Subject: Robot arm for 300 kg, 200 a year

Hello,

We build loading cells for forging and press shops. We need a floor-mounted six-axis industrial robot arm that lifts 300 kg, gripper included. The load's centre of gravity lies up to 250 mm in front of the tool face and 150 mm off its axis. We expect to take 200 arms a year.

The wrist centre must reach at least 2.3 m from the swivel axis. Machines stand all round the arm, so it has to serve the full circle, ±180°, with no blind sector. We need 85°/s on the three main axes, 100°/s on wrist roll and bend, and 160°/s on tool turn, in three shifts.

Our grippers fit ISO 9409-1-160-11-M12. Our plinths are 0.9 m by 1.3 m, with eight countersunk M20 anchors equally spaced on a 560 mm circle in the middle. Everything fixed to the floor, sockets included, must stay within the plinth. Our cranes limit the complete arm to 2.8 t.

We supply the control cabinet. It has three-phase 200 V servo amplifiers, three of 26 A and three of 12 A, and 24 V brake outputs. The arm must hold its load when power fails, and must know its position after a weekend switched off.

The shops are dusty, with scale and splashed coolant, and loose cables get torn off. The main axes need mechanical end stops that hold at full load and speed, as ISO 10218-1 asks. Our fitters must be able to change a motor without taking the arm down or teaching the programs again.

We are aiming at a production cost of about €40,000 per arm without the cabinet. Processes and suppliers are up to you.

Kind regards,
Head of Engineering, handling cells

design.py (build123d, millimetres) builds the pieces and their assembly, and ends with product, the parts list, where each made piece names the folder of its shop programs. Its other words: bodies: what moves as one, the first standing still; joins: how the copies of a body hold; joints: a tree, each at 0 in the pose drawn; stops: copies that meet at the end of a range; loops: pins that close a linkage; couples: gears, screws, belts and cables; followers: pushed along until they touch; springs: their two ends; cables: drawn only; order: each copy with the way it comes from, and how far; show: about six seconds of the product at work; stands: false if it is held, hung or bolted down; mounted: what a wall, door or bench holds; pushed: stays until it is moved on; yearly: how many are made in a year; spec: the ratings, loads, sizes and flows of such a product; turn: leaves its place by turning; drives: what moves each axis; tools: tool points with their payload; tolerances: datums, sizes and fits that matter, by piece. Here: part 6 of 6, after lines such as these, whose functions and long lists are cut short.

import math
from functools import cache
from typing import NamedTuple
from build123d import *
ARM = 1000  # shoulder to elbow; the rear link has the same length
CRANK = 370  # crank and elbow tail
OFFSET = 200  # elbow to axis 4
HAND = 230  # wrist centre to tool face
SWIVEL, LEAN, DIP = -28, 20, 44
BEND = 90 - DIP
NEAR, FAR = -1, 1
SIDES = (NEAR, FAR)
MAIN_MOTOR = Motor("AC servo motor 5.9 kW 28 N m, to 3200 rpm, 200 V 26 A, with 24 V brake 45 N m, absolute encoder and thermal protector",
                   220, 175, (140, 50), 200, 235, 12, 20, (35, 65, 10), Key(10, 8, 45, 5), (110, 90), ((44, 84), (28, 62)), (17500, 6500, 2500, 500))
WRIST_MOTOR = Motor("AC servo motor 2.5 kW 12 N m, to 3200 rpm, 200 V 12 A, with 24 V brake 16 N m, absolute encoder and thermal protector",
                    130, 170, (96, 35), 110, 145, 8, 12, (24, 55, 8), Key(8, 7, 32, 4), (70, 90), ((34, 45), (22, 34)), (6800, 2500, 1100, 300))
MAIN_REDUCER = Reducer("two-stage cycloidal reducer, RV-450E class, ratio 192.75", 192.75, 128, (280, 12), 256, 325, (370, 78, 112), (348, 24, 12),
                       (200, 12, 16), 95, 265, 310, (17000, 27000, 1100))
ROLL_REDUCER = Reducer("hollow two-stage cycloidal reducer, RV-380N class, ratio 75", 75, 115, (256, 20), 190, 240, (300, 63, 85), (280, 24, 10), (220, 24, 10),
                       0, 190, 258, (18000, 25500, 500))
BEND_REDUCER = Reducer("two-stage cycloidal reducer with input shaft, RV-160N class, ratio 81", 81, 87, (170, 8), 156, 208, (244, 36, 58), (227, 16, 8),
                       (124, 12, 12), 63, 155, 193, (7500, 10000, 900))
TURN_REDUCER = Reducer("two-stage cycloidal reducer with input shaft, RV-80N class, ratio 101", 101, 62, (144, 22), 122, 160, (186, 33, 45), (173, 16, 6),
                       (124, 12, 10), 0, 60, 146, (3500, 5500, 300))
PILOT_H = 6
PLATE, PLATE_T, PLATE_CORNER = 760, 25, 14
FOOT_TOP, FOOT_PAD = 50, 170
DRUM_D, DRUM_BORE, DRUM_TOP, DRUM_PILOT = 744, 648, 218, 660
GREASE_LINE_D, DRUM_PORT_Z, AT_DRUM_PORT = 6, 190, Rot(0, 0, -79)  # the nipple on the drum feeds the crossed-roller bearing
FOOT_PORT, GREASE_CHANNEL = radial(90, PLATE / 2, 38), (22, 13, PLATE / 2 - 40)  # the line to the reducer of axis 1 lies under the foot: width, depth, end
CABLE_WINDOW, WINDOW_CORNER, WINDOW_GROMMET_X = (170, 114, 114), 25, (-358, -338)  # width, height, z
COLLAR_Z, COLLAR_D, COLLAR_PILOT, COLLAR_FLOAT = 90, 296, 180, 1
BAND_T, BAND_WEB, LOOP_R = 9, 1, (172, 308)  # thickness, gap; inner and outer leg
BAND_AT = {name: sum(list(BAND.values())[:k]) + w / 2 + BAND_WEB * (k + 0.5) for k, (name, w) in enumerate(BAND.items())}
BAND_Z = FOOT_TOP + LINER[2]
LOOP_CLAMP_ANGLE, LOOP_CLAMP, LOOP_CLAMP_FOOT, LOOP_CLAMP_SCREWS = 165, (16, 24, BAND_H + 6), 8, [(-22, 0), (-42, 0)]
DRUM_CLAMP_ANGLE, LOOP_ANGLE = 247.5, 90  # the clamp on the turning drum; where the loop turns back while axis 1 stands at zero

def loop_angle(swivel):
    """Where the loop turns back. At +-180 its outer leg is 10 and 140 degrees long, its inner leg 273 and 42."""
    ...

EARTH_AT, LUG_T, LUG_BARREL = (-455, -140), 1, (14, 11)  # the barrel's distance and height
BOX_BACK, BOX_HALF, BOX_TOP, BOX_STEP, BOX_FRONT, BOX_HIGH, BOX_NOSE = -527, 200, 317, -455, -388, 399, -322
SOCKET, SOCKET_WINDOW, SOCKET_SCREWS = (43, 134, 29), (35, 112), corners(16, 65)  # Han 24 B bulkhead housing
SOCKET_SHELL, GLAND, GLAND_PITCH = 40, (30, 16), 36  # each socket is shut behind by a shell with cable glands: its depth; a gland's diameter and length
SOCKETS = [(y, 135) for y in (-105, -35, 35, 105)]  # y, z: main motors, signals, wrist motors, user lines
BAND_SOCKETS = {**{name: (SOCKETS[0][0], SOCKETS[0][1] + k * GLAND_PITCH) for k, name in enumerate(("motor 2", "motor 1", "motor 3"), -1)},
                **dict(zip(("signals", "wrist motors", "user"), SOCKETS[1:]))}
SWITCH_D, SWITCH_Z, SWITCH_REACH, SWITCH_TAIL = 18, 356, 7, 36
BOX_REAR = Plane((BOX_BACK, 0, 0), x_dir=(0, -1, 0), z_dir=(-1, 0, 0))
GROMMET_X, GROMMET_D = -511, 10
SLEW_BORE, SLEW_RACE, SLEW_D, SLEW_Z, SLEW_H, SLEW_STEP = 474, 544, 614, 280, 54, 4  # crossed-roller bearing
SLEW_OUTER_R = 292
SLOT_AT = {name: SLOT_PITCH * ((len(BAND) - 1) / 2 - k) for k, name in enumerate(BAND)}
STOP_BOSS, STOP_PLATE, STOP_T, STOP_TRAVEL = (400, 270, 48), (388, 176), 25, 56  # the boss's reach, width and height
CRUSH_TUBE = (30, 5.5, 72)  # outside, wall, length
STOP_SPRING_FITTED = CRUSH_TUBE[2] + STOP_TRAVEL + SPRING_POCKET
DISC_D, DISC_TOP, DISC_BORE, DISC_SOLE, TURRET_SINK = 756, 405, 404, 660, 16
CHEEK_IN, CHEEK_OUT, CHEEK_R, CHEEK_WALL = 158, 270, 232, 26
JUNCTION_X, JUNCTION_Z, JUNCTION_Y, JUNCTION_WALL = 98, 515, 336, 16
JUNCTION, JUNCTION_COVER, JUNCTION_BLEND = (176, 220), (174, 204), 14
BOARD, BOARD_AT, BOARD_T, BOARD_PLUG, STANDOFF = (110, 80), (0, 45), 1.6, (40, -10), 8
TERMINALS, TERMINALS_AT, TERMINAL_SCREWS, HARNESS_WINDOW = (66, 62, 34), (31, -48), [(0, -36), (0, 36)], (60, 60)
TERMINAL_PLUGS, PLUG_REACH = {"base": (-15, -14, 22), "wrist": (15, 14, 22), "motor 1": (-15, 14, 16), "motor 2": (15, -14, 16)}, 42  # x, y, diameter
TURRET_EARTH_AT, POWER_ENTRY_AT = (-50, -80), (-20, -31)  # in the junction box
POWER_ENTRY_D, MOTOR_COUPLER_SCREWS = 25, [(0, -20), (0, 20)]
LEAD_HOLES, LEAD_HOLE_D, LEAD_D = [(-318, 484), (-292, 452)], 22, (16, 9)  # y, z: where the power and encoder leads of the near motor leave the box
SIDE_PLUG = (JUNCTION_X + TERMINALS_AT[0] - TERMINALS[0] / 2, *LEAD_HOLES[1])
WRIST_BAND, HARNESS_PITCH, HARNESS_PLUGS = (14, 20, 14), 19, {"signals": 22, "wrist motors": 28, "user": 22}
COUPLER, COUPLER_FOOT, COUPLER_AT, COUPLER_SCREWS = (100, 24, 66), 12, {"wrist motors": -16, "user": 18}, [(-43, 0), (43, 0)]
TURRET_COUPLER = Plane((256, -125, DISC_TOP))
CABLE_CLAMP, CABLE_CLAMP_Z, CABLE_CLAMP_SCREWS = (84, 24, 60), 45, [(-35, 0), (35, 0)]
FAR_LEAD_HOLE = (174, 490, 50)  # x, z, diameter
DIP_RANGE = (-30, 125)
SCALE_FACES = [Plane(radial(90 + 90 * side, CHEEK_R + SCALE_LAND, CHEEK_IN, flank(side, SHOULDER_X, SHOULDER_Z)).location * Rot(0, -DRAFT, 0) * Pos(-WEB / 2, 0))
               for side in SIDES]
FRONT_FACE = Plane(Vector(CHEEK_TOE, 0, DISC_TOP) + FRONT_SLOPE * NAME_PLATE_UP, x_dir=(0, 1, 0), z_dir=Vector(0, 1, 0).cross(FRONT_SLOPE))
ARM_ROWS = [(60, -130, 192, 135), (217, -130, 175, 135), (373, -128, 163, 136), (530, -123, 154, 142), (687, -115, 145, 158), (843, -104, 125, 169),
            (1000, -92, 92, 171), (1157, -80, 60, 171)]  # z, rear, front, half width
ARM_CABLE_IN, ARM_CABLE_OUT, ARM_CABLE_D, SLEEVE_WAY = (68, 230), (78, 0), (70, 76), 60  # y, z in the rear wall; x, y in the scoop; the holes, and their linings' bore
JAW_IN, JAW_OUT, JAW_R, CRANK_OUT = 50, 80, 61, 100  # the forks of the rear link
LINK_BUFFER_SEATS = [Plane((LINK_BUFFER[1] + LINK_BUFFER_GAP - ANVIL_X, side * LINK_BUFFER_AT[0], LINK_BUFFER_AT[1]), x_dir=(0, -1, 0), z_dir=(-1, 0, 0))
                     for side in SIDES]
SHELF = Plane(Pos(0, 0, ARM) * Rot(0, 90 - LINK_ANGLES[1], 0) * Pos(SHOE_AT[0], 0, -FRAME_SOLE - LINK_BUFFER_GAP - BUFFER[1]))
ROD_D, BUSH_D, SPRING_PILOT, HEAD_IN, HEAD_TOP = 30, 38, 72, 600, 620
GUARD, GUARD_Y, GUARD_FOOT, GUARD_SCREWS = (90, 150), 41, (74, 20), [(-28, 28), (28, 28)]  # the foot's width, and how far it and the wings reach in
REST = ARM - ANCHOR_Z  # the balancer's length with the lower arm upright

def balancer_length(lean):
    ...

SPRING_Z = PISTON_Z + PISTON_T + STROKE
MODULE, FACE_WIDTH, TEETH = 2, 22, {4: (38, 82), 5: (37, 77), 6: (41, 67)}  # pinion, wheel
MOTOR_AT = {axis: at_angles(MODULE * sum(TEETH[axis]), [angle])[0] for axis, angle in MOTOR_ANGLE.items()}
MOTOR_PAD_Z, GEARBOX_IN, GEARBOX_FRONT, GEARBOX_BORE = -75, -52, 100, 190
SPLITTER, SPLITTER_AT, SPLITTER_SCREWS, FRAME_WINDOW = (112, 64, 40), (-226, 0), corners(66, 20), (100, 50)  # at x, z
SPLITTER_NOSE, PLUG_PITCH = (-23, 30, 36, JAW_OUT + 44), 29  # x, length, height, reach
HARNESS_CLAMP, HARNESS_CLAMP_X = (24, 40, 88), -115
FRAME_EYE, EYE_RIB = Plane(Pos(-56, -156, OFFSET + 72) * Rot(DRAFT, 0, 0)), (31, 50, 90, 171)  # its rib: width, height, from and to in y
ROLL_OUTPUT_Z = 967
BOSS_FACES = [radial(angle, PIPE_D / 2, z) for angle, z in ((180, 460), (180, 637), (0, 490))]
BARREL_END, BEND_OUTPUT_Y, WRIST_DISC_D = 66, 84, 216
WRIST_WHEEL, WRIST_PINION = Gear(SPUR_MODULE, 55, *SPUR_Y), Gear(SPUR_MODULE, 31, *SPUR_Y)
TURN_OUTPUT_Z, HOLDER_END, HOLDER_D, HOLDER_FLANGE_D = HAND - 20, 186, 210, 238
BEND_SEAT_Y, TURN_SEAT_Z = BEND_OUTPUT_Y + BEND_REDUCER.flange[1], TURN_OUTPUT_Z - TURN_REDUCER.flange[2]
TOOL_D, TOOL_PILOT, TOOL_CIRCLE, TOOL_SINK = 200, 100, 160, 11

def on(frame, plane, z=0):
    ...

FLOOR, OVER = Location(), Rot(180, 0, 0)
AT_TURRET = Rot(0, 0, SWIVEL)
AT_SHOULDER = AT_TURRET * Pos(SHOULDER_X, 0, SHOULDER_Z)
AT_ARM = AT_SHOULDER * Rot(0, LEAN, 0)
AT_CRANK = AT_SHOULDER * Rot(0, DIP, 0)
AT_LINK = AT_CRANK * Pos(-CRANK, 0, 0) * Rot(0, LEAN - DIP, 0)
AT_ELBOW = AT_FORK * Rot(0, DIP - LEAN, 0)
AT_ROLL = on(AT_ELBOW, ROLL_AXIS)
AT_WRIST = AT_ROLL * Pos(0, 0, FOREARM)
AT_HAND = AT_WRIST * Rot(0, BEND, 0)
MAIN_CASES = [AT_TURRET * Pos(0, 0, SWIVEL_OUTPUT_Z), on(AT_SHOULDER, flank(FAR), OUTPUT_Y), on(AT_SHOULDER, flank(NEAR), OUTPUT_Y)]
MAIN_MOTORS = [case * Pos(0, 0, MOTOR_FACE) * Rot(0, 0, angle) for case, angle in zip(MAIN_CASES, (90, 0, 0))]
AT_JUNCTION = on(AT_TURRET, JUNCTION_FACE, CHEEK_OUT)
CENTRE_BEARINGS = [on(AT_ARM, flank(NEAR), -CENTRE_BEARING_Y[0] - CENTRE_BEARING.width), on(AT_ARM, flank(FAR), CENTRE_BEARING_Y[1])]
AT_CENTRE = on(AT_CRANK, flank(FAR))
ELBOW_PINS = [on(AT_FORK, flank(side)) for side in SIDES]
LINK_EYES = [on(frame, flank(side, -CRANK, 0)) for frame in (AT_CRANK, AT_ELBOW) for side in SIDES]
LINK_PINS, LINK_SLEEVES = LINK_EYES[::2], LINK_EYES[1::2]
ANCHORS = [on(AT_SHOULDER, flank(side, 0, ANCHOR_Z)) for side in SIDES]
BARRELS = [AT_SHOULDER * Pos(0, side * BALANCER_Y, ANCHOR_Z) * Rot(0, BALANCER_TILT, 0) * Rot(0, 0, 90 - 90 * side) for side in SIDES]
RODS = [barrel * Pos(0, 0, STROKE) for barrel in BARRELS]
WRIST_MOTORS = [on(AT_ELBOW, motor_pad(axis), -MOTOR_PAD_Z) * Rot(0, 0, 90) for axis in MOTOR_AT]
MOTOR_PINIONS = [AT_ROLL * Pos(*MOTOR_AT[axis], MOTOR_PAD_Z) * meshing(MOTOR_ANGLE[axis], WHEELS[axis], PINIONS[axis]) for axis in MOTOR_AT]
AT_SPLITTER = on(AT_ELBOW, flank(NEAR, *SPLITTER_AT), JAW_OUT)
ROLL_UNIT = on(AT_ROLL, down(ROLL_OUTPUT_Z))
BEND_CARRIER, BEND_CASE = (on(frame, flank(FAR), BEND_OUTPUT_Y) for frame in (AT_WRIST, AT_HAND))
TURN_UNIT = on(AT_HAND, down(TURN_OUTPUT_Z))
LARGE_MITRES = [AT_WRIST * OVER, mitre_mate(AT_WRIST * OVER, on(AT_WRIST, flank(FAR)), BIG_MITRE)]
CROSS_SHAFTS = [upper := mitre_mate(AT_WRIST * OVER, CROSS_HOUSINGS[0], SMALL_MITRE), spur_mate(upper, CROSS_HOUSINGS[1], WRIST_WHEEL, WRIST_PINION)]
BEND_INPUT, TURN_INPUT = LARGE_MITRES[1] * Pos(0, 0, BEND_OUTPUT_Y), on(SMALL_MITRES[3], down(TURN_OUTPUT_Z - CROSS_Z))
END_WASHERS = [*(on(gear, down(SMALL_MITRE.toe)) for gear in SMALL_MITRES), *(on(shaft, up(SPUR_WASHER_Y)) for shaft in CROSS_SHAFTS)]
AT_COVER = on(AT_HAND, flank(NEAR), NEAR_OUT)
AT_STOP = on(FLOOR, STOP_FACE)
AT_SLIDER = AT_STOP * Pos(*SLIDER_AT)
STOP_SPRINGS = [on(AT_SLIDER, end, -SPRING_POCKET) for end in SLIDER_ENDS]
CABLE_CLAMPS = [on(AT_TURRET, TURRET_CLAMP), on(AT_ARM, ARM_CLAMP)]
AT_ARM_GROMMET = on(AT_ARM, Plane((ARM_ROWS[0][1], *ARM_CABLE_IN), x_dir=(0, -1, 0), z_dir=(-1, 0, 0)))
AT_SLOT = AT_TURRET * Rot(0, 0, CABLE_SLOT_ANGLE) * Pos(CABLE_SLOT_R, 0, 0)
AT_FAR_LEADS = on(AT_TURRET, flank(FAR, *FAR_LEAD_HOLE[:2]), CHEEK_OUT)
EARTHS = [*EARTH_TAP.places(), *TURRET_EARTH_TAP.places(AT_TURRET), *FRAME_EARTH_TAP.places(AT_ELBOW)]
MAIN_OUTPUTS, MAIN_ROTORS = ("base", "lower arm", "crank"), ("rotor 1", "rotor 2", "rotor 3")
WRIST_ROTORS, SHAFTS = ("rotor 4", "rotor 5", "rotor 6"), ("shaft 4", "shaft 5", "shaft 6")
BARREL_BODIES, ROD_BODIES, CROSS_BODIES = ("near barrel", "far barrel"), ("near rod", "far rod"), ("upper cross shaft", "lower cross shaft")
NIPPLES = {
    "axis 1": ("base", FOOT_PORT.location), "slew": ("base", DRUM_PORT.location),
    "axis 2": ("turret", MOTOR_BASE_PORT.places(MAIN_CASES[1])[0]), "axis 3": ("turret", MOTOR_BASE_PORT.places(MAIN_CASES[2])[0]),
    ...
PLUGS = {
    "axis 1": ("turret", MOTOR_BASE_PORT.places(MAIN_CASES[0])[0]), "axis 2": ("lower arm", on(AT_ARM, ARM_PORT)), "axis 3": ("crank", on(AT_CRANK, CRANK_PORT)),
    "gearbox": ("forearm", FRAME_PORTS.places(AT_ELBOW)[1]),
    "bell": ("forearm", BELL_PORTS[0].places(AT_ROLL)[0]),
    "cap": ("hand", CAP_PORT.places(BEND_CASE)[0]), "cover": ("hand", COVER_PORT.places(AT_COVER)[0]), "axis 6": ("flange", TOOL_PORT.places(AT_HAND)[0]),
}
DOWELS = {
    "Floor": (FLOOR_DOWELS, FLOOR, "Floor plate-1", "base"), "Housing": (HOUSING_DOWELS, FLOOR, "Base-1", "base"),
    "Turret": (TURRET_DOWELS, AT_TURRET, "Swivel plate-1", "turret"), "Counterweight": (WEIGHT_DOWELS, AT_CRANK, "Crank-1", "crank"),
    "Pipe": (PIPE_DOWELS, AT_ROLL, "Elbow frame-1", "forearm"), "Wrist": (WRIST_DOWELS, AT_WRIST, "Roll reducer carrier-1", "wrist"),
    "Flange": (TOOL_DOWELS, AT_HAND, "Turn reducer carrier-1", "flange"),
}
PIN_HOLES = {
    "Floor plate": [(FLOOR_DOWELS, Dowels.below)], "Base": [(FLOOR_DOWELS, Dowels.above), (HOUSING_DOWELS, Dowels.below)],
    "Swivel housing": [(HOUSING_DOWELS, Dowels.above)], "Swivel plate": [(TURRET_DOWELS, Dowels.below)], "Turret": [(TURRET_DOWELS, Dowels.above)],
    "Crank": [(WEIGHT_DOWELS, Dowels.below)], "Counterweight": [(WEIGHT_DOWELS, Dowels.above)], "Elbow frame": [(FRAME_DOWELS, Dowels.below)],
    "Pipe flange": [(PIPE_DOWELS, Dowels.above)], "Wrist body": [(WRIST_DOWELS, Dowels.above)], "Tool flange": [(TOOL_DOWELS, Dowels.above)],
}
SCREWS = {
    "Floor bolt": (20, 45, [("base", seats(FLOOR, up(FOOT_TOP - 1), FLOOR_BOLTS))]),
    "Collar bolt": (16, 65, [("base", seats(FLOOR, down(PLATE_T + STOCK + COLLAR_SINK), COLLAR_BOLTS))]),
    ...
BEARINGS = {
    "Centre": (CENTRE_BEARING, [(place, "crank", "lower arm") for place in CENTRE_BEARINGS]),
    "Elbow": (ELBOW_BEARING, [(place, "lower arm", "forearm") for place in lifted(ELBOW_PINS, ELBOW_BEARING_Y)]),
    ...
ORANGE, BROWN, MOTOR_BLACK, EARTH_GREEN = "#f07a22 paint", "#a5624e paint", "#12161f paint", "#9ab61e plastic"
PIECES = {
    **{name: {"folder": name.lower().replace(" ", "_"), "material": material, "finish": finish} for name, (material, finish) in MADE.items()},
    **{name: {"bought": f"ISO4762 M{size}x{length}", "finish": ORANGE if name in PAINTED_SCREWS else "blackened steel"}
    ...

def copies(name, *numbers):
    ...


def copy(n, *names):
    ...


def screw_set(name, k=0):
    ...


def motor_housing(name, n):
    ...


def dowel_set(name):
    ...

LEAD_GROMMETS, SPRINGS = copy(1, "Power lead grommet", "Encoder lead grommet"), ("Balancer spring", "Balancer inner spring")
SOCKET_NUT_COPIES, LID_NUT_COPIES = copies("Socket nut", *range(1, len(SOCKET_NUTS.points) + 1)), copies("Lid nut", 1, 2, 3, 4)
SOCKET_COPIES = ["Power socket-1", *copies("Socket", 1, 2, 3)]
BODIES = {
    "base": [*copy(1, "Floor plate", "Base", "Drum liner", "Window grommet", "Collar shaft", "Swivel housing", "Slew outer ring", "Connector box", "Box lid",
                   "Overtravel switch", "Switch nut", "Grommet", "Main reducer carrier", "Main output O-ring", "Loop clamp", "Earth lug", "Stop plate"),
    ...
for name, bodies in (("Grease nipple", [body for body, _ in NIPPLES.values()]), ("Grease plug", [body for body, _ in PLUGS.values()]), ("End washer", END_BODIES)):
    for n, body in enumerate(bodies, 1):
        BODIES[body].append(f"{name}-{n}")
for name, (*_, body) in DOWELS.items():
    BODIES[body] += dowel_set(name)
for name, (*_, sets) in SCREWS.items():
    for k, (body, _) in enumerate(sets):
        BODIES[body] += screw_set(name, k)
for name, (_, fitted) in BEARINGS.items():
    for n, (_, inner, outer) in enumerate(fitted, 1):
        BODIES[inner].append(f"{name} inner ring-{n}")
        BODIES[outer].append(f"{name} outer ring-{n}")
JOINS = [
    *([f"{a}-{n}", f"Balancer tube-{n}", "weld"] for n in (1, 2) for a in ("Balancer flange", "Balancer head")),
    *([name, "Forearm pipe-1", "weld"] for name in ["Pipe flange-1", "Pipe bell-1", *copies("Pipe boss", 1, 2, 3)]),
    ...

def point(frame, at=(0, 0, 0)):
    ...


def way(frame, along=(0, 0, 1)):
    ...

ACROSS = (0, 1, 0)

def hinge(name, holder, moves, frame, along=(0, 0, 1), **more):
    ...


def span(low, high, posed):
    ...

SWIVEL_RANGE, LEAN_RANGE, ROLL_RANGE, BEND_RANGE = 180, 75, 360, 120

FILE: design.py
JOINTS = [
    hinge("swivel", "base", "turret", AT_TURRET * Pos(0, 0, SLEW_Z), range=span(-SWIVEL_RANGE, SWIVEL_RANGE, SWIVEL)),
    hinge("shoulder", "turret", "lower arm", AT_SHOULDER, ACROSS, range=span(-LEAN_RANGE, LEAN_RANGE, LEAN), after={"tilt": -DIP}),
    hinge("tilt", "turret", "crank", AT_SHOULDER, ACROSS, range=span(*DIP_RANGE, DIP), after={"shoulder": sum(DIP_RANGE) / 2 - LEAN}),
    hinge("elbow", "lower arm", "forearm", AT_ELBOW, ACROSS),
    hinge("link", "crank", "link", AT_LINK, ACROSS),
    hinge("roll", "forearm", "wrist", AT_ROLL * Pos(0, 0, ROLL_OUTPUT_Z), range=span(-ROLL_RANGE, ROLL_RANGE, 0)),
    hinge("bend", "wrist", "hand", AT_WRIST, ACROSS, range=span(-BEND_RANGE, BEND_RANGE, BEND)),
    hinge("turn", "hand", "flange", AT_HAND * Pos(0, 0, TURN_OUTPUT_Z), range=span(-ROLL_RANGE, ROLL_RANGE, 0)),
    {"name": "stop slider", "type": "slide", "on": "base", "moves": "stop slider", "at": point(AT_SLIDER, (0, 0, STOP_T / 2)), "axis": way(AT_STOP, (1, 0, 0)),
     "range": [-STOP_TRAVEL, STOP_TRAVEL]},
    *(hinge(body, "turret", body, frame, ACROSS) for body, frame in zip(BARREL_BODIES, BARRELS)),
    *({"name": rod, "type": "slide", "on": barrel, "moves": rod, "at": point(frame, (0, 0, HEAD_IN)), "axis": way(frame),
       "range": span(REST, balancer_length(LEAN_RANGE), balancer_length(LEAN))} for barrel, rod, frame in zip(BARREL_BODIES, ROD_BODIES, BARRELS)),
    *(hinge(body, "turret", body, frame) for body, frame in zip(MAIN_ROTORS, MAIN_MOTORS)),
    *(hinge(body, "forearm", body, frame) for body, frame in zip(WRIST_ROTORS, MOTOR_PINIONS)),
    *(hinge(body, "forearm", body, AT_ROLL) for body in SHAFTS),
    hinge("bend input", "wrist", "bend input", BEND_CARRIER),
    *(hinge(body, "hand", body, frame * Pos(0, 0, BARREL_END)) for body, frame in zip(CROSS_BODIES, CROSS_SHAFTS)),
    hinge("turn input", "hand", "turn input", AT_HAND * Pos(0, 0, TURN_SEAT_Z)),
]
LOOPS = [
    {"between": ["link", "forearm"], "at": point(AT_ELBOW, (-CRANK, 0, 0)), "axis": way(AT_ELBOW, ACROSS)},
    *({"between": [body, "lower arm"], "at": point(frame, (0, 0, REST)), "axis": way(AT_ARM, ACROSS)} for body, frame in zip(ROD_BODIES, RODS)),
]


def couple(follows, drive, ratio, first, second, unit=True):
    return {"follows": follows, "drive": drive, "ratio": ratio, "between": [first, second], **({"unit": True} if unit else {})}


# The shafts of axes 5 and 6 also turn with the axes that they pass, and the controller allows for it; each couple names its own axis only
COUPLES = [
    *(couple(rotor, joint, sign * MAIN_REDUCER.ratio, *copy(n, "Main input gear", "Main reducer carrier"))
      for n, (rotor, joint, sign) in enumerate(zip(MAIN_ROTORS, ("swivel", "shoulder", "tilt"), (-1, 1, -1)), 1)),
    couple("shaft 4", "roll", ROLL_REDUCER.ratio, "Roll input gear-1", "Roll reducer carrier-1"),
    couple("bend input", "bend", 1 - BEND_REDUCER.ratio, "Bend input shaft-1", "Bend reducer end plate-1"),
    couple("shaft 5", "bend input", 1, "Large mitre gear-1", "Large mitre gear-2", False),
    couple("turn input", "turn", TURN_REDUCER.ratio, "Turn input shaft-1", "Turn reducer carrier-1"),
    couple("lower cross shaft", "turn input", -1, "Small mitre gear-3", "Small mitre gear-4", False),
    couple("upper cross shaft", "lower cross shaft", -WRIST_PINION.teeth / WRIST_WHEEL.teeth, "Wrist wheel-1", "Wrist pinion-1", False),
    couple("shaft 6", "upper cross shaft", 1, "Small mitre gear-1", "Small mitre gear-2", False),
    *(couple(rotor, shaft, -wheel / pinion, *copy(1, f"{name} pinion", f"{name} wheel"), False)
      for rotor, shaft, name, (pinion, wheel) in zip(WRIST_ROTORS, SHAFTS, ("Roll", "Bend", "Turn"), TEETH.values())),
]


def drive(joint, motor, n, rated, peak, speed, **more):
    return {"joint": joint, "by": copy(n, f"{motor} motor stator", f"{motor} motor rotor"), "rated": rated, "peak": peak, "speed": speed, "brake": True, **more}


# With its payload 567 mm from the wrist centre, as the wrist's rating allows, axis 3 holds 4380 N m at worst.
DRIVES = [
    *(drive(joint, "Main", n, 4400, 11000, 95) for n, joint in enumerate(("swivel", "shoulder", "tilt"), 1)),  # 28 N m x 192.75 x 0.82
    drive("roll", "Wrist", 1, 1668, 3900, 110),  # 12 N m x 161.8 x 0.86
    drive("bend", "Wrist", 2, 1668, 3900, 110, **{"with": "roll"}),  # 12 N m x 166.5 x 0.85
    drive("turn", "Wrist", 3, 687, 1500, 180, **{"with": "bend"}),  # 12 N m x 93 x 0.8 gives 890; the reducer is rated at 784
]


# ---------------------------------------------------------------- order of assembly
def put(names, frame=None, travel=0, along=(0, 0, 1)):
    step = {"put": [names] if isinstance(names, str) else names}
    return step if frame is None else {**step, "from": way(frame, along), "travel": travel}


def lead(names, frame, *moves):
    return {"put": names, "path": [[round(c * Vector(move).length, 3) for c in way(frame, move)] for move in moves]}


def tighten(name, k=0, travel=5):
    _, length, sets = SCREWS[name]
    return put(screw_set(name, k), sets[k][1][0], length + travel)


def tighten_ring(name, frame, k=0, aside=(0, 400, 0)):
    """The screws round a neck or rod come in from two sides."""
    names, length = screw_set(name, k), SCREWS[name][1]
    half = len(names) // 2
    return [lead(some, frame, (0, 0, length + 15), tuple(side * c for c in aside)) for some, side in ((names[:half], FAR), (names[half:], NEAR))]


def bearing(name, n, travel, along=(0, 0, 1)):
    return put(copy(n, f"{name} inner ring", f"{name} outer ring"), BEARINGS[name][1][n - 1][0], travel, along)


def group(name, *steps):
    return {"group": name, "steps": list(steps)}


def dowel(name):
    pins, frame, *_ = DOWELS[name]
    return put(dowel_set(name), on(frame, pins.plane), pins.length)


def nipple(name):
    return put(f"Grease nipple-{list(NIPPLES).index(name) + 1}", NIPPLES[name][1], 12)


def stop_up(name):
    return put(f"Grease plug-{list(PLUGS).index(name) + 1}", PLUGS[name][1], 12)


def end_screw(n):
    return [put(f"End washer-{n}", END_WASHERS[n - 1], 10), tighten("End screw, thread lock", n - 1)]


def set_screw(n):
    return put(f"Set screw, thread lock-{n}", LARGE_MITRES[n - 1], 12, (0, 1, 0))


BACK, SIDEWAYS = (0, 0, -1), (1, 0, 0)


def main_reducer(n):
    case = MAIN_CASES[n - 1]
    return [
        group(f"reducer {n}", put(copy(n, "Main reducer case", "Main reducer carrier")), put(f"Main output O-ring-{n}", case, 10, BACK),
              put(f"Main case O-ring-{n}", case, 10)),
        put(f"Reducer shim-{n}", case, 140), put(f"@reducer {n}", case, 260), tighten("Main carrier bolt", n - 1),
        put(f"Motor base-{n}", case, 120), tighten("Main case bolt", n - 1), put(f"Motor seal-{n}", case, 40),
    ]


def main_motor(n):
    case = MAIN_CASES[n - 1]
    return [
        group(f"motor {n}", put([*motor_housing("Main", n), f"Main motor rotor-{n}"]), put(f"Main input gear-{n}", case, 70, BACK),
              tighten("Input gear screw, thread lock", n - 1)),
        put(f"@motor {n}", case, 900 if n == 1 else 130), tighten("Main motor bolt", n - 1),
    ]


def wrist_drive(n, name):
    frame = MOTOR_PINIONS[n - 1]
    return [group(f"motor {n + 3}", put([*motor_housing("Wrist", n), f"Wrist motor rotor-{n}"]), put(f"Wrist motor O-ring-{n}", frame, 60),
                  put(f"{name} pinion-1", frame, 60), tighten("Pinion screw, thread lock", n - 1)),
            put(f"@motor {n + 3}", frame, 130, BACK), tighten("Wrist motor bolt", n - 1)]


def balancer(n):
    frame, pin = BARRELS[n - 1], ANCHORS[n - 1]
    return [
        group(f"balancer {n}", put(f"Balancer tube-{n}"), put(f"Balancer flange-{n}", frame, 20, BACK), put(f"Balancer head-{n}", frame, 40),
              put(f"Rod bush-{n}", frame, 540, BACK), put(f"Wiper-{n}", frame, 15),
              *(put(spring, frame, 540, BACK) for spring in copy(n, *SPRINGS)),
              group(f"rod {n}", put(f"Balancer rod-{n}"), put(f"Rod buffer-{n}", frame, 230, BACK),
                    put(f"Balancer piston-{n}", frame, 20, BACK), tighten("Piston bolt, thread lock", n - 1), {"put": [f"Guide band-{n}"], "in_place": "opened"}),
              put(f"@rod {n}", frame, 600, BACK),
              put(f"Balancer foot-{n}", frame, 30, BACK), tighten("Balancer foot bolt", n - 1), bearing("Foot", 2 * n - 1, 40, BACK),
              bearing("Foot", 2 * n, 40),
              put(f"Rod stud, thread lock-{n}", frame, 40), put(f"Rod end-{n}", frame, 30), bearing("Rod", n, 45), nipple(f"rod {n}")),
        put(f"Balancer pin-{n}", pin, 70), put(f"@balancer {n}", pin, 70),
        put(copies("Pivot washer", n, n + 2), pin, 20), tighten("Pivot screw, thread lock", n - 1), tighten("Pivot screw, thread lock", n + 1),
        put(f"Rod guard-{n}", pin, 40),
        *(lead([screw], frame, (0, 0, 17), (0, -y, 0), (8 * x, 0, 0)) for screw, (x, y) in zip(screw_set("Guard screw", n - 1), GUARD_SCREWS)),
    ]


def link_pin(n):
    sleeve = LINK_SLEEVES[n - 1]
    return [put(f"Link pin-{n}", LINK_PINS[n - 1], 180), tighten("Link pin bolt", n - 1),
            group(f"link sleeve {n}", put(f"Link sleeve-{n}"), put(f"Link shim-{n}", sleeve, 35, BACK)), put(f"@link sleeve {n}", sleeve, 50),
            tighten("Link sleeve screw, thread lock", n - 1)]


def cross_shaft(n, *housing):
    frame = CROSS_SHAFTS[n - 1]
    return group(f"cross shaft {n}", *housing, bearing("Cross", 2 * n - 1, 20, BACK), put(f"Cross shaft-{n}", frame, 80), bearing("Cross", 2 * n, 40),
                 put(f"Shaft 6 shim-{n + 2}", frame, 30, BACK), put(copies("Small key", 2 * n + 1, 2 * n + 2), frame, 10, SIDEWAYS),
                 put(f"Small mitre gear-{n + 1}", frame, 30, BACK), *end_screw(n + 1))


FOREARM_STEPS = [
    group("pipe", put("Forearm pipe-1"), put("Pipe flange-1", AT_ROLL, 40, BACK), put("Pipe bell-1", AT_ROLL, 40),
          *(put(f"Pipe boss-{n}", on(AT_ROLL, face), 20) for n, face in enumerate(BOSS_FACES, 1))),
    put("@pipe"), put("Roll shaft-1", AT_ROLL, 830, BACK),
    put("Shaft seal-1", AT_ROLL, 70, BACK), bearing("Shaft 4", 1, 50, BACK), put("Shaft 4 shim-1", AT_ROLL, 40, BACK), put("Large key-1", AT_ROLL, 10, SIDEWAYS),
    put("Roll wheel-1", AT_ROLL, 40, BACK),
    put("Shaft seal-2", AT_ROLL, 90), bearing("Shaft 4", 2, 80), put("Large key-2", AT_ROLL, 10, SIDEWAYS), put("Roll input gear-1", AT_ROLL, 60),
    group("roll reducer", put(copy(1, "Roll reducer case", "Roll reducer carrier")), put("Roll case O-ring-1", ROLL_UNIT, 40), dowel("Wrist")),
    put("@roll reducer", AT_ROLL, 70), tighten("Roll case bolt"), stop_up("bell"), nipple("axis 4"), put("Pinion sleeve-1", AT_ROLL, 20), tighten("Sleeve screw"),
    group("shaft 5", put("Bend shaft-1"), bearing("Shaft 5 rear", 1, 60, BACK), put("Shaft 5 shim-1", AT_ROLL, 40, BACK), put("Large key-3", AT_ROLL, 10, SIDEWAYS),
          put("Bend wheel-1", AT_ROLL, 40, BACK)),
    put("@shaft 5", AT_ROLL, 1220, BACK), bearing("Shaft 5 front", 1, 60), put("Sleeve circlip-1", AT_ROLL, 40), put("Shaft 5 shim-2", AT_ROLL, 40),
    put("Large key-4", AT_ROLL, 10, SIDEWAYS), put("Large mitre gear-1", AT_ROLL, 40), set_screw(1),
    group("shaft 6", put("Turn shaft-1"), put("Small key-1", AT_ROLL, 10, SIDEWAYS), put("Turn wheel-1", AT_ROLL, 60, BACK), put("Shaft 6 shim-1", AT_ROLL, 20, BACK),
          bearing("Shaft 6 rear", 1, 20, BACK), {"put": copies("Needle cage", 1, 2), "in_place": "opened"}),
    put("@shaft 6", AT_ROLL, 1290, BACK), bearing("Shaft 6 front", 1, 40), put("Snap ring-1", AT_ROLL, 30), put("Support washer-1", AT_ROLL, 30),
    put("Shaft 6 shim-2", AT_ROLL, 30), lead(["Small key-2"], AT_ROLL, (4, 0, 0), (0, 0, 40)), put("Small mitre gear-1", AT_ROLL, 30), *end_screw(1),
    group("elbow frame", put("Elbow frame-1"), dowel("Pipe"), put("Pipe O-ring-1", AT_ROLL, 10), put("Frame eyebolt-1", on(AT_ELBOW, FRAME_EYE), 25),
          *(step for n, pin in enumerate(ELBOW_PINS, 1) for step in (bearing("Elbow", n, 40), put(f"Seal ring-{n}", pin, 10), nipple(f"elbow {n}"))),
          put("Earth lug-3", EARTHS[2], 20), tighten("Earth screw", 2), put("Splitter box-1", AT_SPLITTER, 140), tighten("Splitter screw"),
          put("Harness clamp-1", AT_ELBOW, 90, BACK), tighten("Harness clamp screw"), nipple("gearbox"), stop_up("gearbox")),
    put("@elbow frame", AT_ROLL, 190, BACK), *tighten_ring("Pipe bolt", AT_ROLL),
    *wrist_drive(1, "Roll"), *wrist_drive(2, "Bend"), *wrist_drive(3, "Turn"),
]
WRIST_STEPS = [
    put("Roll output O-ring-1", AT_ROLL, 330), put("Wrist body-1", AT_ROLL, 330), *tighten_ring("Wrist bolt", AT_ROLL),
    put("Wrist holder-1", AT_HAND, 260),
    group("bend reducer", put(copy(1, "Bend reducer case", "Bend reducer carrier", "Bend input shaft")), put("Shaft 5 shim-3", BEND_CARRIER, 40, BACK),
          put("Large key-5", BEND_INPUT, 10, SIDEWAYS), put("Large mitre gear-2", BEND_CARRIER, 40, BACK), set_screw(2),
          put("Bend output O-ring-1", BEND_CARRIER, 70, BACK), put("Bend case O-ring-1", BEND_CARRIER, 10)),
    put("@bend reducer", BEND_CARRIER, 160), tighten("Bend carrier bolt"), put("Bend reducer end plate-1", BEND_CARRIER, 30), put("Wrist cap-1", BEND_CARRIER, 50),
    tighten("Cap bolt"), stop_up("cap"),
    put("Holder seal-1", CROSS_SHAFTS[0], 60), cross_shaft(1, put("Bearing housing-1"), bearing("Holder", 1, 60, BACK)), put("@cross shaft 1", CROSS_SHAFTS[0], 120),
    tighten("Bearing housing screw"), cross_shaft(2, put("Lower housing-1")), put("@cross shaft 2", CROSS_SHAFTS[1], 120), tighten("Lower housing screw"),
    put("Wrist wheel-1", CROSS_SHAFTS[0], 40), *end_screw(5), put("Wrist pinion-1", CROSS_SHAFTS[1], 40), *end_screw(6),
    put("Wrist cover-1", AT_COVER, 20), tighten("Cover screw"), stop_up("cover"), nipple("axis 6"),
    group("turn reducer", put(copy(1, "Turn reducer case", "Turn reducer carrier", "Turn input shaft")), put("Shaft 6 shim-5", TURN_UNIT, 30),
          put("Small key-7", TURN_INPUT, 10, SIDEWAYS), put("Small mitre gear-4", TURN_UNIT, 30), *end_screw(4), put("Turn case O-ring-1", TURN_UNIT, 40),
          put("Turn output O-ring-1", TURN_UNIT, 10, BACK), dowel("Flange")),
    put("@turn reducer", AT_HAND, 90), tighten("Turn case bolt"), put("Tool flange-1", AT_HAND, 40), tighten("Flange bolt"), stop_up("axis 6"),
]
ORDER = [
    put("Floor plate-1"), dowel("Floor"),
    group("base", put("Base-1"), put(copies("Eyebolt", 1, 2, 3, 4), FLOOR, 40), nipple("axis 1"), nipple("slew"), put("Drum liner-1", FLOOR, 180),
          put("Window grommet-1", FLOOR, 50, (-1, 0, 0)), put(["Loop clamp-1", "Earth lug-1"], FLOOR, 180), tighten("Loop clamp screw"), tighten("Earth screw"),
          put("Collar shaft-1", FLOOR, 150), dowel("Housing"), put("Swivel housing-1", FLOOR, 30), tighten("Housing bolt"),
          put(copy(1, "Slew outer ring", "Slew inner ring"), FLOOR, 70), tighten("Outer race bolt"),
          group("swivel plate", put("Swivel plate-1"), dowel("Turret"),
                group("loop drum", put("Drum flange-1"), put("Loop drum-1", FLOOR, 20, BACK)), put("@loop drum", FLOOR, 20, BACK),
                tighten("Drum screw, thread lock"), put("Drum clamp-1", AT_TURRET * Rot(0, 0, DRUM_CLAMP_ANGLE), 40, SIDEWAYS), tighten("Drum clamp screw, thread lock")),
          put("@swivel plate", FLOOR, 300), *main_reducer(1),
          tighten("Inner race bolt"), tighten("Collar bolt"), stop_up("axis 1"), put("Slot grommet-1", FLOOR, 180)),
    put("@base", FLOOR, 50), tighten("Floor bolt"),
    group("turret", put("Turret-1"), put("Cheek grommet-1", AT_FAR_LEADS, 30)),
    put("@turret", FLOOR, 200), tighten("Turret bolt"), *main_motor(1), put("Stopper block-1", FLOOR, 20), tighten("Stopper bolt"),
    put(copies("Buffer", 1, 2), FLOOR, 30), put("Cable clamp-1", FLOOR, 900), tighten("Cable clamp screw"),
    lead(["Turret coupler-1"], AT_TURRET, (0, 0, 80), (0, 30, 0), (0, 0, 820)), tighten("Coupler screw"),
    group("trailing stop", put("Stop plate-1"), put(copies("Crush tube", 1, 2), AT_STOP, 30), put("Stop slider-1", AT_STOP, 30, BACK),
          *(lead([f"Stop spring-{n}"], place, (0, 0, -CRUSH_TUBE[2]), (-40, 0, 0)) for n, place in enumerate(STOP_SPRINGS, 1)),
          put("Stop target-1", AT_STOP, 10), tighten("Target screw, thread lock")),
    put("@trailing stop", AT_STOP, 40), tighten("Stop plate bolt"),
    group("shoulder", put("Lower arm-1"), put(copies("Link buffer", 1, 2), on(AT_ARM, LINK_BUFFER_SEATS[0]), 30), put(copies("Buffer", 3, 4), on(AT_ARM, SHELF), 80),
          put("Arm grommet-1", AT_ARM_GROMMET, 30), put("Scoop sleeve-1", AT_ARM, 220), put("Cable clamp-2", CABLE_CLAMPS[1], 20), tighten("Cable clamp screw", 1),
          stop_up("axis 2"), bearing("Centre", 1, 60), bearing("Centre", 2, 100), put("Centre seal-1", CENTRE_BEARINGS[0], 30),
          put("Crank-1", CENTRE_BEARINGS[0], 200), stop_up("axis 3"), dowel("Counterweight"),
          put("Centre shaft-1", CENTRE_BEARINGS[0], 260), tighten("Centre shaft bolt"), put("Centre shim-1", AT_CENTRE, 70),
          put("Centre plate-1", AT_CENTRE, 70), tighten("Centre plate bolt")),
    put("@shoulder", AT_ARM, 560), *(step for n in (2, 3) for step in (*main_reducer(n), nipple(f"axis {n}"), *main_motor(n))),
    put("Counterweight-1", AT_CRANK, 30, (-1, 0, 0)), lead(screw_set("Counterweight bolt"), AT_CRANK, (75, 0, 0), (0, 0, 300)),
    group("forearm", *FOREARM_STEPS), put("@forearm", AT_ARM, 220),
    *(step for n, pin in enumerate(ELBOW_PINS, 1)
      for step in (put(f"V-ring-{n}", AT_ARM, 180, SIDEWAYS), group(f"elbow pin {n}", put(f"Elbow pin-{n}"), put(f"Elbow shim-{n}", pin, 100, BACK)),
                   put(f"@elbow pin {n}", pin, 100), tighten("Elbow pin bolt", n - 1))),
    *(lead([f"Elbow cap-{n}"], AT_ELBOW, (0, -side * 30, 0), (300, 0, 0)) for n, side in enumerate(SIDES, 1)),
    group("link", put("Rear link-1"), *(step for n, pin in enumerate(LINK_EYES, 1) for step in (bearing("Link", n, 35), put(f"Nilos ring-{n}", pin, 10)))),
    lead(["@link"], AT_LINK, (12, 0, 27), (0, 0, 0.6 * ARM), (-500, 0, 0)), *link_pin(1), *link_pin(2), nipple("link 1"), nipple("link 2"),
    *balancer(1), *balancer(2), *WRIST_STEPS,
    put(LEAD_GROMMETS, AT_TURRET, 25, (-1, 0, 0)), put(copy(1, "Motor coupler") + ["Earth lug-2"], AT_JUNCTION, 120), tighten("Terminal screw", 1), tighten("Earth screw", 1),
    put("Terminal block-1", AT_JUNCTION, 110), tighten("Terminal screw"), put(copies("Board spacer", 1, 2, 3, 4), AT_JUNCTION, 80),
    put("Battery board-1", AT_JUNCTION, 80), tighten("Board screw"), put("Junction gasket-1", AT_JUNCTION, 20), put("Junction cover-1", AT_JUNCTION, 20),
    tighten("Junction screw"), put("Name plate-1", on(AT_TURRET, FRONT_FACE), 20), tighten("Name plate screw, thread lock"),
    *(step for k, face in enumerate(SCALE_FACES) for step in (put(f"Scale plate-{k + 1}", on(AT_TURRET, face), 20), tighten("Scale screw, thread lock", k))),
    put("Lead guard-1", AT_TURRET, 260, ACROSS), tighten("Lead guard screw"),
    group("box", put("Connector box-1"), put(SOCKET_NUT_COPIES, FLOOR, 10, SIDEWAYS)),
    put("@box", FLOOR, 220, (-1, 0, 0)), tighten("Box screw", travel=380), put(SOCKET_COPIES, on(FLOOR, BOX_REAR), 70), tighten("Socket screw"),
    group("lid", put("Box lid-1"), put(LID_NUT_COPIES[:2], FLOOR, 10, ACROSS), put(LID_NUT_COPIES[2:], FLOOR, 10, (0, -1, 0)),
          put("Overtravel switch-1", FLOOR, 70, (-1, 0, 0)), put("Switch nut-1", FLOOR, 70, SIDEWAYS), put("Grommet-1", FLOOR, 10)),
    put("@lid", FLOOR, 230), tighten("Lid screw", 0), tighten("Lid screw", 1),
]

# ---------------------------------------------------------------- cables
# The controller stands in a cabinet of its own, with the mains breaker and a fuse for each rail, and reaches the four sockets of the connector box.
# The harness has three lengths that plug together: the loop of axis 1, the three cables through the lower arm, and the splitter with its motor leads.
# - Main motors: three servo amplifiers, three-phase 200 V, 26 A (peak 65) each. Power socket (70 A), and a flat cable to each motor: 4 x 6 mm2 and a brake pair.
#   Those of motors 1 and 2 end in the motors' plugs; that of motor 3 ends at the motor coupler, from which a round lead goes on.
# - Wrist motors: three amplifiers, 12 A (peak 30) each. Socket 2 (40 A), a flat cable (12 x 1.5 mm2 and three brake pairs), turret coupler, a cable of 20, splitter,
#   and a lead to each motor.
# - Earth: base, turret and elbow frame each have an earth screw and a lead to it, from the power socket, the terminal block and the splitter.
#   Each motor has an earth core, and the connector box is earthed by the shells of its sockets.
# - Brakes: 24 V 6 A from the controller's six brake outputs; 1.1 A (main) and 0.8 A (wrist), in a pair of each motor's power lead.
# - Encoders: 5 V 1.5 A and one serial pair each, from the amplifiers' encoder inputs. Socket 1, signal cable, terminal block; then a lead to each main motor,
#   and the wrist's signal cable, splitter and a lead to each wrist motor.
# - Thermal protectors: one pair in each encoder lead; the amplifier trips when it opens.
# - Encoder back-up: three lithium cells of 3.6 V on the battery board, which share 0.3 mA for the six encoders, through the terminal block.
# - Stop circuit: 24 V 0.5 A, two channels, through socket 1 and the overtravel switch. In series with the stop buttons and guards of the cabinet,
#   they drop two contactors ahead of the amplifiers, and the brakes close. The switch is closed while it sees its target.
# - User lines: 24 V 2 A and twenty signal cores. Socket 3, flat cable, turret coupler, user cable, and the socket of the splitter.
def cable(d, *points, finish="black rubber"):
    return {"d": d, "finish": finish, "through": [[body, point(frame, at), way(frame, along)] for body, frame, at, along in points]}


def via(body, frame, *points):
    return [(body, frame, at, along) for at, along in points]


def arc(body, frame, r, z, angles, sense):
    return [(body, frame * Rot(0, 0, angle), (r, 0, z), (0, sense, 0)) for angle in angles]


X, Y, Z, AFT, OUT, DOWN = (1, 0, 0), (0, 1, 0), (0, 0, 1), (-1, 0, 0), (0, -1, 0), (0, 0, -1)
AT_TERMINALS = AT_JUNCTION * Pos(*TERMINALS_AT)


def from_socket(name):
    """Through the window, along the base's wall, back in a loop that rolls with axis 1, round the drum, and with a quarter twist up the slot."""
    level, (inner, outer), place, back = BAND_Z + BAND_AT[name], LOOP_R, SLOT_AT[name], loop_angle(SWIVEL)
    between = lambda start, end, count: [start + (end - start) * k / count for k in range(count)]
    return [*via("base", FLOOR, ((BOX_BACK + SOCKET_SHELL + GLAND[1], *BAND_SOCKETS[name]), X), *(((x, 0, level), X) for x in WINDOW_GROMMET_X)),
            *arc("base", FLOOR, outer, level, [LOOP_CLAMP_ANGLE + 8.5, LOOP_CLAMP_ANGLE + 2, *between(LOOP_CLAMP_ANGLE - 2, back, 4)], -1),
            *arc("base", Rot(0, 0, back) * Pos((outer + inner) / 2, 0, 0), (outer - inner) / 2, level, range(0, -181, -45), -1),
            *arc("turret", AT_TURRET, inner, level, [*between(back - SWIVEL, DRUM_CLAMP_ANGLE, 5)[1:], DRUM_CLAMP_ANGLE - 4, DRUM_CLAMP_ANGLE + 4], 1),
            *via("turret", AT_SLOT, ((-8, place - 38, level), (0.3, 1, 0)), ((0, place, level + 42), Z), ((0, place, DISC_TOP - 10), Z))]


def coupled(name, side):
    """The end of a plug on the turret coupler."""
    return ("turret", on(AT_TURRET, TURRET_COUPLER), (COUPLER_AT[name], side * (COUPLER[1] / 2 + PLUG_REACH), CABLE_CLAMP_Z), Y)


def terminal(name, along):
    return ("turret", AT_TERMINALS, (*TERMINAL_PLUGS[name][:2], -PLUG_REACH), along)


def to_elbow(k):
    """From the turret's clamp in a belly that pays out as the arm leans; between crank and far cheek, through the lower arm, and between the legs of the elbow frame."""
    y = HARNESS_PITCH * k
    return [*via("turret", CABLE_CLAMPS[0], *(((y, side * CABLE_CLAMP[1] / 2, CABLE_CLAMP_Z), Y) for side in SIDES)),
            *via("turret", AT_TURRET, ((242 + y, 132, 525), (-0.1, 0, 1)), ((180 + y / 2, 125 - y, 610 + y), (-1, 0, 0.4)), ((55, 125 - y, 660), (-0.8, 0, 0.6)),
                 ((5, 125 - y, 800), (0.2, -0.2, 1))),
            *via("lower arm", AT_ARM, ((-225, ARM_CABLE_IN[0] - y, 10), (0.4, 0, 1))),
            *via("lower arm", CABLE_CLAMPS[1], *(((y, side * CABLE_CLAMP[1] / 2, CABLE_CLAMP_Z), Y) for side in SIDES)),
            *via("lower arm", AT_ARM, ((ARM_ROWS[0][1] + 8, ARM_CABLE_IN[0] - y, ARM_CABLE_IN[1]), (1, 0, 0.4)), ((30, 30 - y, 470), (0.25, -0.2, 1)),
                 ((ARM_CABLE_OUT[0], -y, 700), Z), ((ARM_CABLE_OUT[0] - 4, -y, 860), (-0.1, 0, 1))),
            *via("forearm", AT_ELBOW, ((-40, -y, 0), (-1, 0, 0.1)), ((HARNESS_CLAMP_X, -y, 0), AFT)),
            ("forearm", AT_SPLITTER, (SPLITTER_NOSE[0] + SPLITTER_NOSE[1] / 2 + PLUG_REACH, 0, k * PLUG_PITCH - JAW_OUT), AFT)]


def plug_side(n, which, side):
    """Where a lead enters the elbow plug of a main motor, from the side -1 or 1 of the motor's x."""
    (_, y, z), d = MAIN_MOTOR.plug(which), MAIN_MOTOR.plugs[which][0]
    return ("turret", MAIN_MOTORS[n - 1], (side * d / 2, y + d / 2 + 4, z), (-side, 0, 0))


def plug_end(n, which):
    return ("forearm", WRIST_MOTORS[n], WRIST_MOTOR.plug(which), Y)


def to_motor_2(which):
    """The power (0) or encoder (1) lead passes in front of motor 1, and through the far cheek."""
    x, z = FAR_LEAD_HOLE[0] + 9 - 20 * which, FAR_LEAD_HOLE[1]
    return [*via("turret", AT_TURRET, ((x, 0, 428), Y), ((x, CHEEK_OUT - 30, z), Y), ((x, CHEEK_OUT + 20, z), Y),
                 ((190 - 30 * which, 385 + 30 * which, 600 + 30 * which), (0.2, 0.4, 1))), plug_side(2, which, 1)]


def to_motor_3(which):
    y, z = LEAD_HOLES[which]
    rise = ([((-62, -348, 560), (0, -0.4, 1))], [((-34, y, 486), (-0.5, 0, 1)), ((-88, -345, 600), (0, -0.6, 1))])[which]
    return [*via("turret", AT_TURRET, ((JUNCTION_X - JUNCTION[0] / 2 + JUNCTION_WALL, y, z), AFT), ((2, y, z), AFT), *rise,
                 ((70, -385 - 30 * which, 675 + 45 * which), (1, -0.3, 0.4))), plug_side(3, which, -1)]


def wrist_leads(which, d):
    """The power (0) or encoder (1) leads. Those of motor 5 leave the splitter's ends, and reach their angled plugs in a bow that lets them be drawn."""
    (_, y, z), plug_d, side = WRIST_MOTOR.plug(which), WRIST_MOTOR.plugs[which][0], 1 - 2 * which
    x, (_, _, tall, reach), near = SPLITTER_AT[0] + SPLITTER_NOSE[0] + 7 * side, SPLITTER_NOSE, MOTOR_AT[5][1]
    end, level = SPLITTER_AT[0] + side * SPLITTER[0] / 2, OFFSET - MOTOR_AT[5][0] + y + plug_d / 2 + 4
    return [
        cable(d, *via("forearm", AT_ELBOW, ((x, reach - JAW_OUT, 8), Y), ((x + 6 * side, JAW_OUT, 10), (0, 1, 0.4))), plug_end(0, which)),
        cable(d, *via("forearm", AT_ELBOW, ((end, -102, 0), (side, 0, 0)), ((end + side * 42, near, level / 2), Z),
                      ((MOTOR_PAD_Z - z + side * plug_d / 2, near, level), (-side, 0, 0)))),
        cable(d, *via("forearm", AT_ELBOW, ((x, -10, tall / 2), Z), ((x + 16 * side, -30, 110), Z)), plug_end(2, which)),
    ]


ENCODER_LEAD = "#f07a22 plastic"
CABLES = [
    cable(BAND_T, *from_socket("motor 1"), *via("turret", AT_TURRET, ((95, -150, 470), (0.3, 1, 0.3)), ((140, -90, 478), (0.7, 0.7, 0))), plug_side(1, 0, -1)),
    cable(BAND_T, *from_socket("motor 2"), *via("turret", AT_TURRET, ((114, -146, 445), (0.5, 0.85, 0))), *to_motor_2(0)),
    cable(BAND_T, *from_socket("motor 3"), *via("turret", AT_TURRET, ((68, -188, 445), (0.2, 0.1, 1))), ("turret", AT_JUNCTION, (*POWER_ENTRY_AT, -PLUG_REACH), Z)),
    cable(LEAD_D[0], ("turret", AT_JUNCTION, (POWER_ENTRY_AT[0] - POWER_ENTRY_D - 7, POWER_ENTRY_AT[1], -LEAD_HOLES[0][0] - CHEEK_OUT), AFT), *to_motor_3(0)),
    cable(BAND_T, *from_socket("signals"), *via("turret", AT_TURRET, ((98, -196, 440), (1, -0.6, 0.9))), terminal("base", Z)),
    *(cable(BAND_T, *from_socket(name), *via("turret", AT_TURRET, (rise, (1, -0.4, 0.1)), (bow, X)), coupled(name, NEAR))
      for name, rise, bow in (("wrist motors", (152, -195, 455), (200, -216, 456)), ("user", (165, -190, 438), (230, -222, 438)))),
    cable(WRIST_BAND[0], terminal("wrist", DOWN), *via("turret", AT_TURRET, ((178, -135, 495), (0.4, 0.9, -0.1))), *to_elbow(-1)),
    cable(WRIST_BAND[1], coupled("wrist motors", FAR), *to_elbow(0)),
    cable(WRIST_BAND[2], coupled("user", FAR), *to_elbow(1)),
    cable(LEAD_D[1], terminal("motor 1", DOWN), *via("turret", AT_TURRET, ((114, -110, 521), Y)), plug_side(1, 1, -1), finish=ENCODER_LEAD),
    cable(LEAD_D[1], terminal("motor 2", DOWN), *via("turret", AT_TURRET, ((152, -140, 425), (0.1, 1, -0.1))), *to_motor_2(1), finish=ENCODER_LEAD),
    cable(LEAD_D[1], *via("turret", AT_TURRET, ((SIDE_PLUG[0] - 26, *SIDE_PLUG[1:]), AFT)), *to_motor_3(1), finish=ENCODER_LEAD),
    *wrist_leads(0, 10), *wrist_leads(1, 7),
    cable(5, *via("base", FLOOR, ((BOX_STEP - SWITCH_TAIL, 0, SWITCH_Z), AFT), ((GROMMET_X, 0, BOX_TOP + 6), DOWN), ((GROMMET_X, 0, BOX_TOP - 10), DOWN),
                  ((GROMMET_X, SOCKETS[1][0], SOCKETS[1][1] + SOCKET_WINDOW[1] / 2 - 2), DOWN))),
    cable(5, *via("base", FLOOR, ((GROMMET_X, SOCKETS[0][0] - SOCKET_WINDOW[0] / 2 + 1, SOCKETS[0][1]), OUT), ((-470, EARTH_AT[1] - 10, 120), (1, 0, -0.6)),
                  ((EARTH_AT[0] + LUG_BARREL[0], EARTH_AT[1], FOOT_TOP + LUG_BARREL[1]), DOWN)), finish=EARTH_GREEN),
    cable(5, *via("turret", EARTHS[1], ((LUG_BARREL[0], 0, LUG_BARREL[1]), Z), ((LUG_BARREL[0] + 24, 3, 56), X), ((LUG_BARREL[0] + 46, 8, TERMINALS[2]), DOWN)),
          finish=EARTH_GREEN),
    cable(5, *via("forearm", AT_ELBOW, ((SPLITTER_AT[0] + SPLITTER_NOSE[0], SPLITTER_NOSE[3] - JAW_OUT, -8), Y), ((SPLITTER_AT[0] + SPLITTER_NOSE[0], JAW_OUT + 10, -8), Y),
                  ((SPLITTER_AT[0] + 4, JAW_OUT + 34, -21), (1, 0, -0.6))), *via("forearm", EARTHS[2], ((LUG_BARREL[0], 0, LUG_BARREL[1]), DOWN)),
          finish=EARTH_GREEN),
    # The grease lines of the crossed-roller bearing and of the reducer of axis 1; their fittings are left out
    cable(GREASE_LINE_D, *via("base", AT_DRUM_PORT, ((DRUM_BORE / 2 + 10, 0, DRUM_PORT_Z), AFT), ((DRUM_BORE / 2 - 4, 0, DRUM_PORT_Z), AFT),
                              ((SLEW_OUTER_R, 0, DRUM_PORT_Z + 32), Z), ((SLEW_OUTER_R, 0, SLEW_Z - 25), Z)), finish="white plastic"),
    cable(GREASE_LINE_D, *via("base", FLOOR, ((0, PLATE / 2 - 20, FOOT_PORT.origin.Z), OUT), ((0, GREASE_CHANNEL[2], FOOT_PORT.origin.Z), OUT),
                              ((0, 50, FOOT_PORT.origin.Z - 3), OUT), ((0, 0, COLLAR_Z - PILOT_H), Z), ((0, 0, COLLAR_Z + 20), Z)), finish="white plastic"),
    cable(4, *via("turret", AT_JUNCTION, ((BOARD_AT[0] + BOARD_PLUG[0], BOARD_AT[1] + BOARD_PLUG[1], STANDOFF + BOARD_T), Z), ((40, 5, 52), OUT),
                  ((40, TERMINALS_AT[1] + 22, TERMINALS[2]), DOWN))),
]

product = {
    "name": "Hyundai six-axis industrial robot",
    "yearly": 200,
    "pieces": PIECES,
    "bodies": BODIES,
    "joins": JOINS,
    "joints": JOINTS,
    "loops": LOOPS,
    "couples": COUPLES,
    "stops": [{"joint": "stop slider", "at": side * STOP_TRAVEL, "between": ["Stop slider-1", f"Crush tube-{n}"]} for n, side in ((1, FAR), (2, NEAR))],
    "followers": [{"joint": "stop slider", "between": ["Stop slider-1", "Swivel plate-1"], "pushed": True}],
    "drives": DRIVES,
    "tools": [{"on": "Tool flange-1", "at": point(AT_HAND, (0, 0, HAND)), "payload_kg": 300}],
    "springs": [*({"copy": spring, "from": [rod, point(frame, (0, 0, SPRING_Z))], "to": [barrel, point(frame, (0, 0, HEAD_IN))]}
                  for n, (rod, barrel, frame) in enumerate(zip(ROD_BODIES, BARREL_BODIES, BARRELS), 1) for spring in copy(n, *SPRINGS)),
                *({"copy": f"Stop spring-{n}", "from": ["stop slider", point(place)], "to": ["base", point(place, (0, 0, STOP_SPRING_FITTED))]}
                  for n, place in enumerate(STOP_SPRINGS, 1))],
    "tolerances": {piece: {"features": [{"at": point(place), "d": pins.d, "size": "H7", "position": pins.position}
                                        for pins, holes in sets for place in holes(pins).places(lift=-pins.length / 4)]} for piece, sets in PIN_HOLES.items()},
    "cables": CABLES,
    "order": ORDER,
    "show": [
        {"move": {"shoulder": 28, "tilt": 6, "bend": -6}, "seconds": 1},
        {"move": {"shoulder": -15, "tilt": -34, "bend": 34}, "seconds": 1.2},
        {"move": {"swivel": 90, "turn": 180}, "seconds": 1.4},
        {"move": {"shoulder": 10, "tilt": -40, "roll": 150, "bend": -90}, "seconds": 1.5},
        {"move": {"swivel": 0, "shoulder": 0, "tilt": 0, "roll": 0, "bend": 0, "turn": 0}, "seconds": 1.6},
    ],
    "stands": False,
    "mounted": ["Floor plate-1"],
    "spec": {"grams": 2236000 + 111000, "volts": 200,  # the robot, and its floor plate
             "mates": [["Tool flange-1", f"PCD {TOOL_CIRCLE}"]]},
}
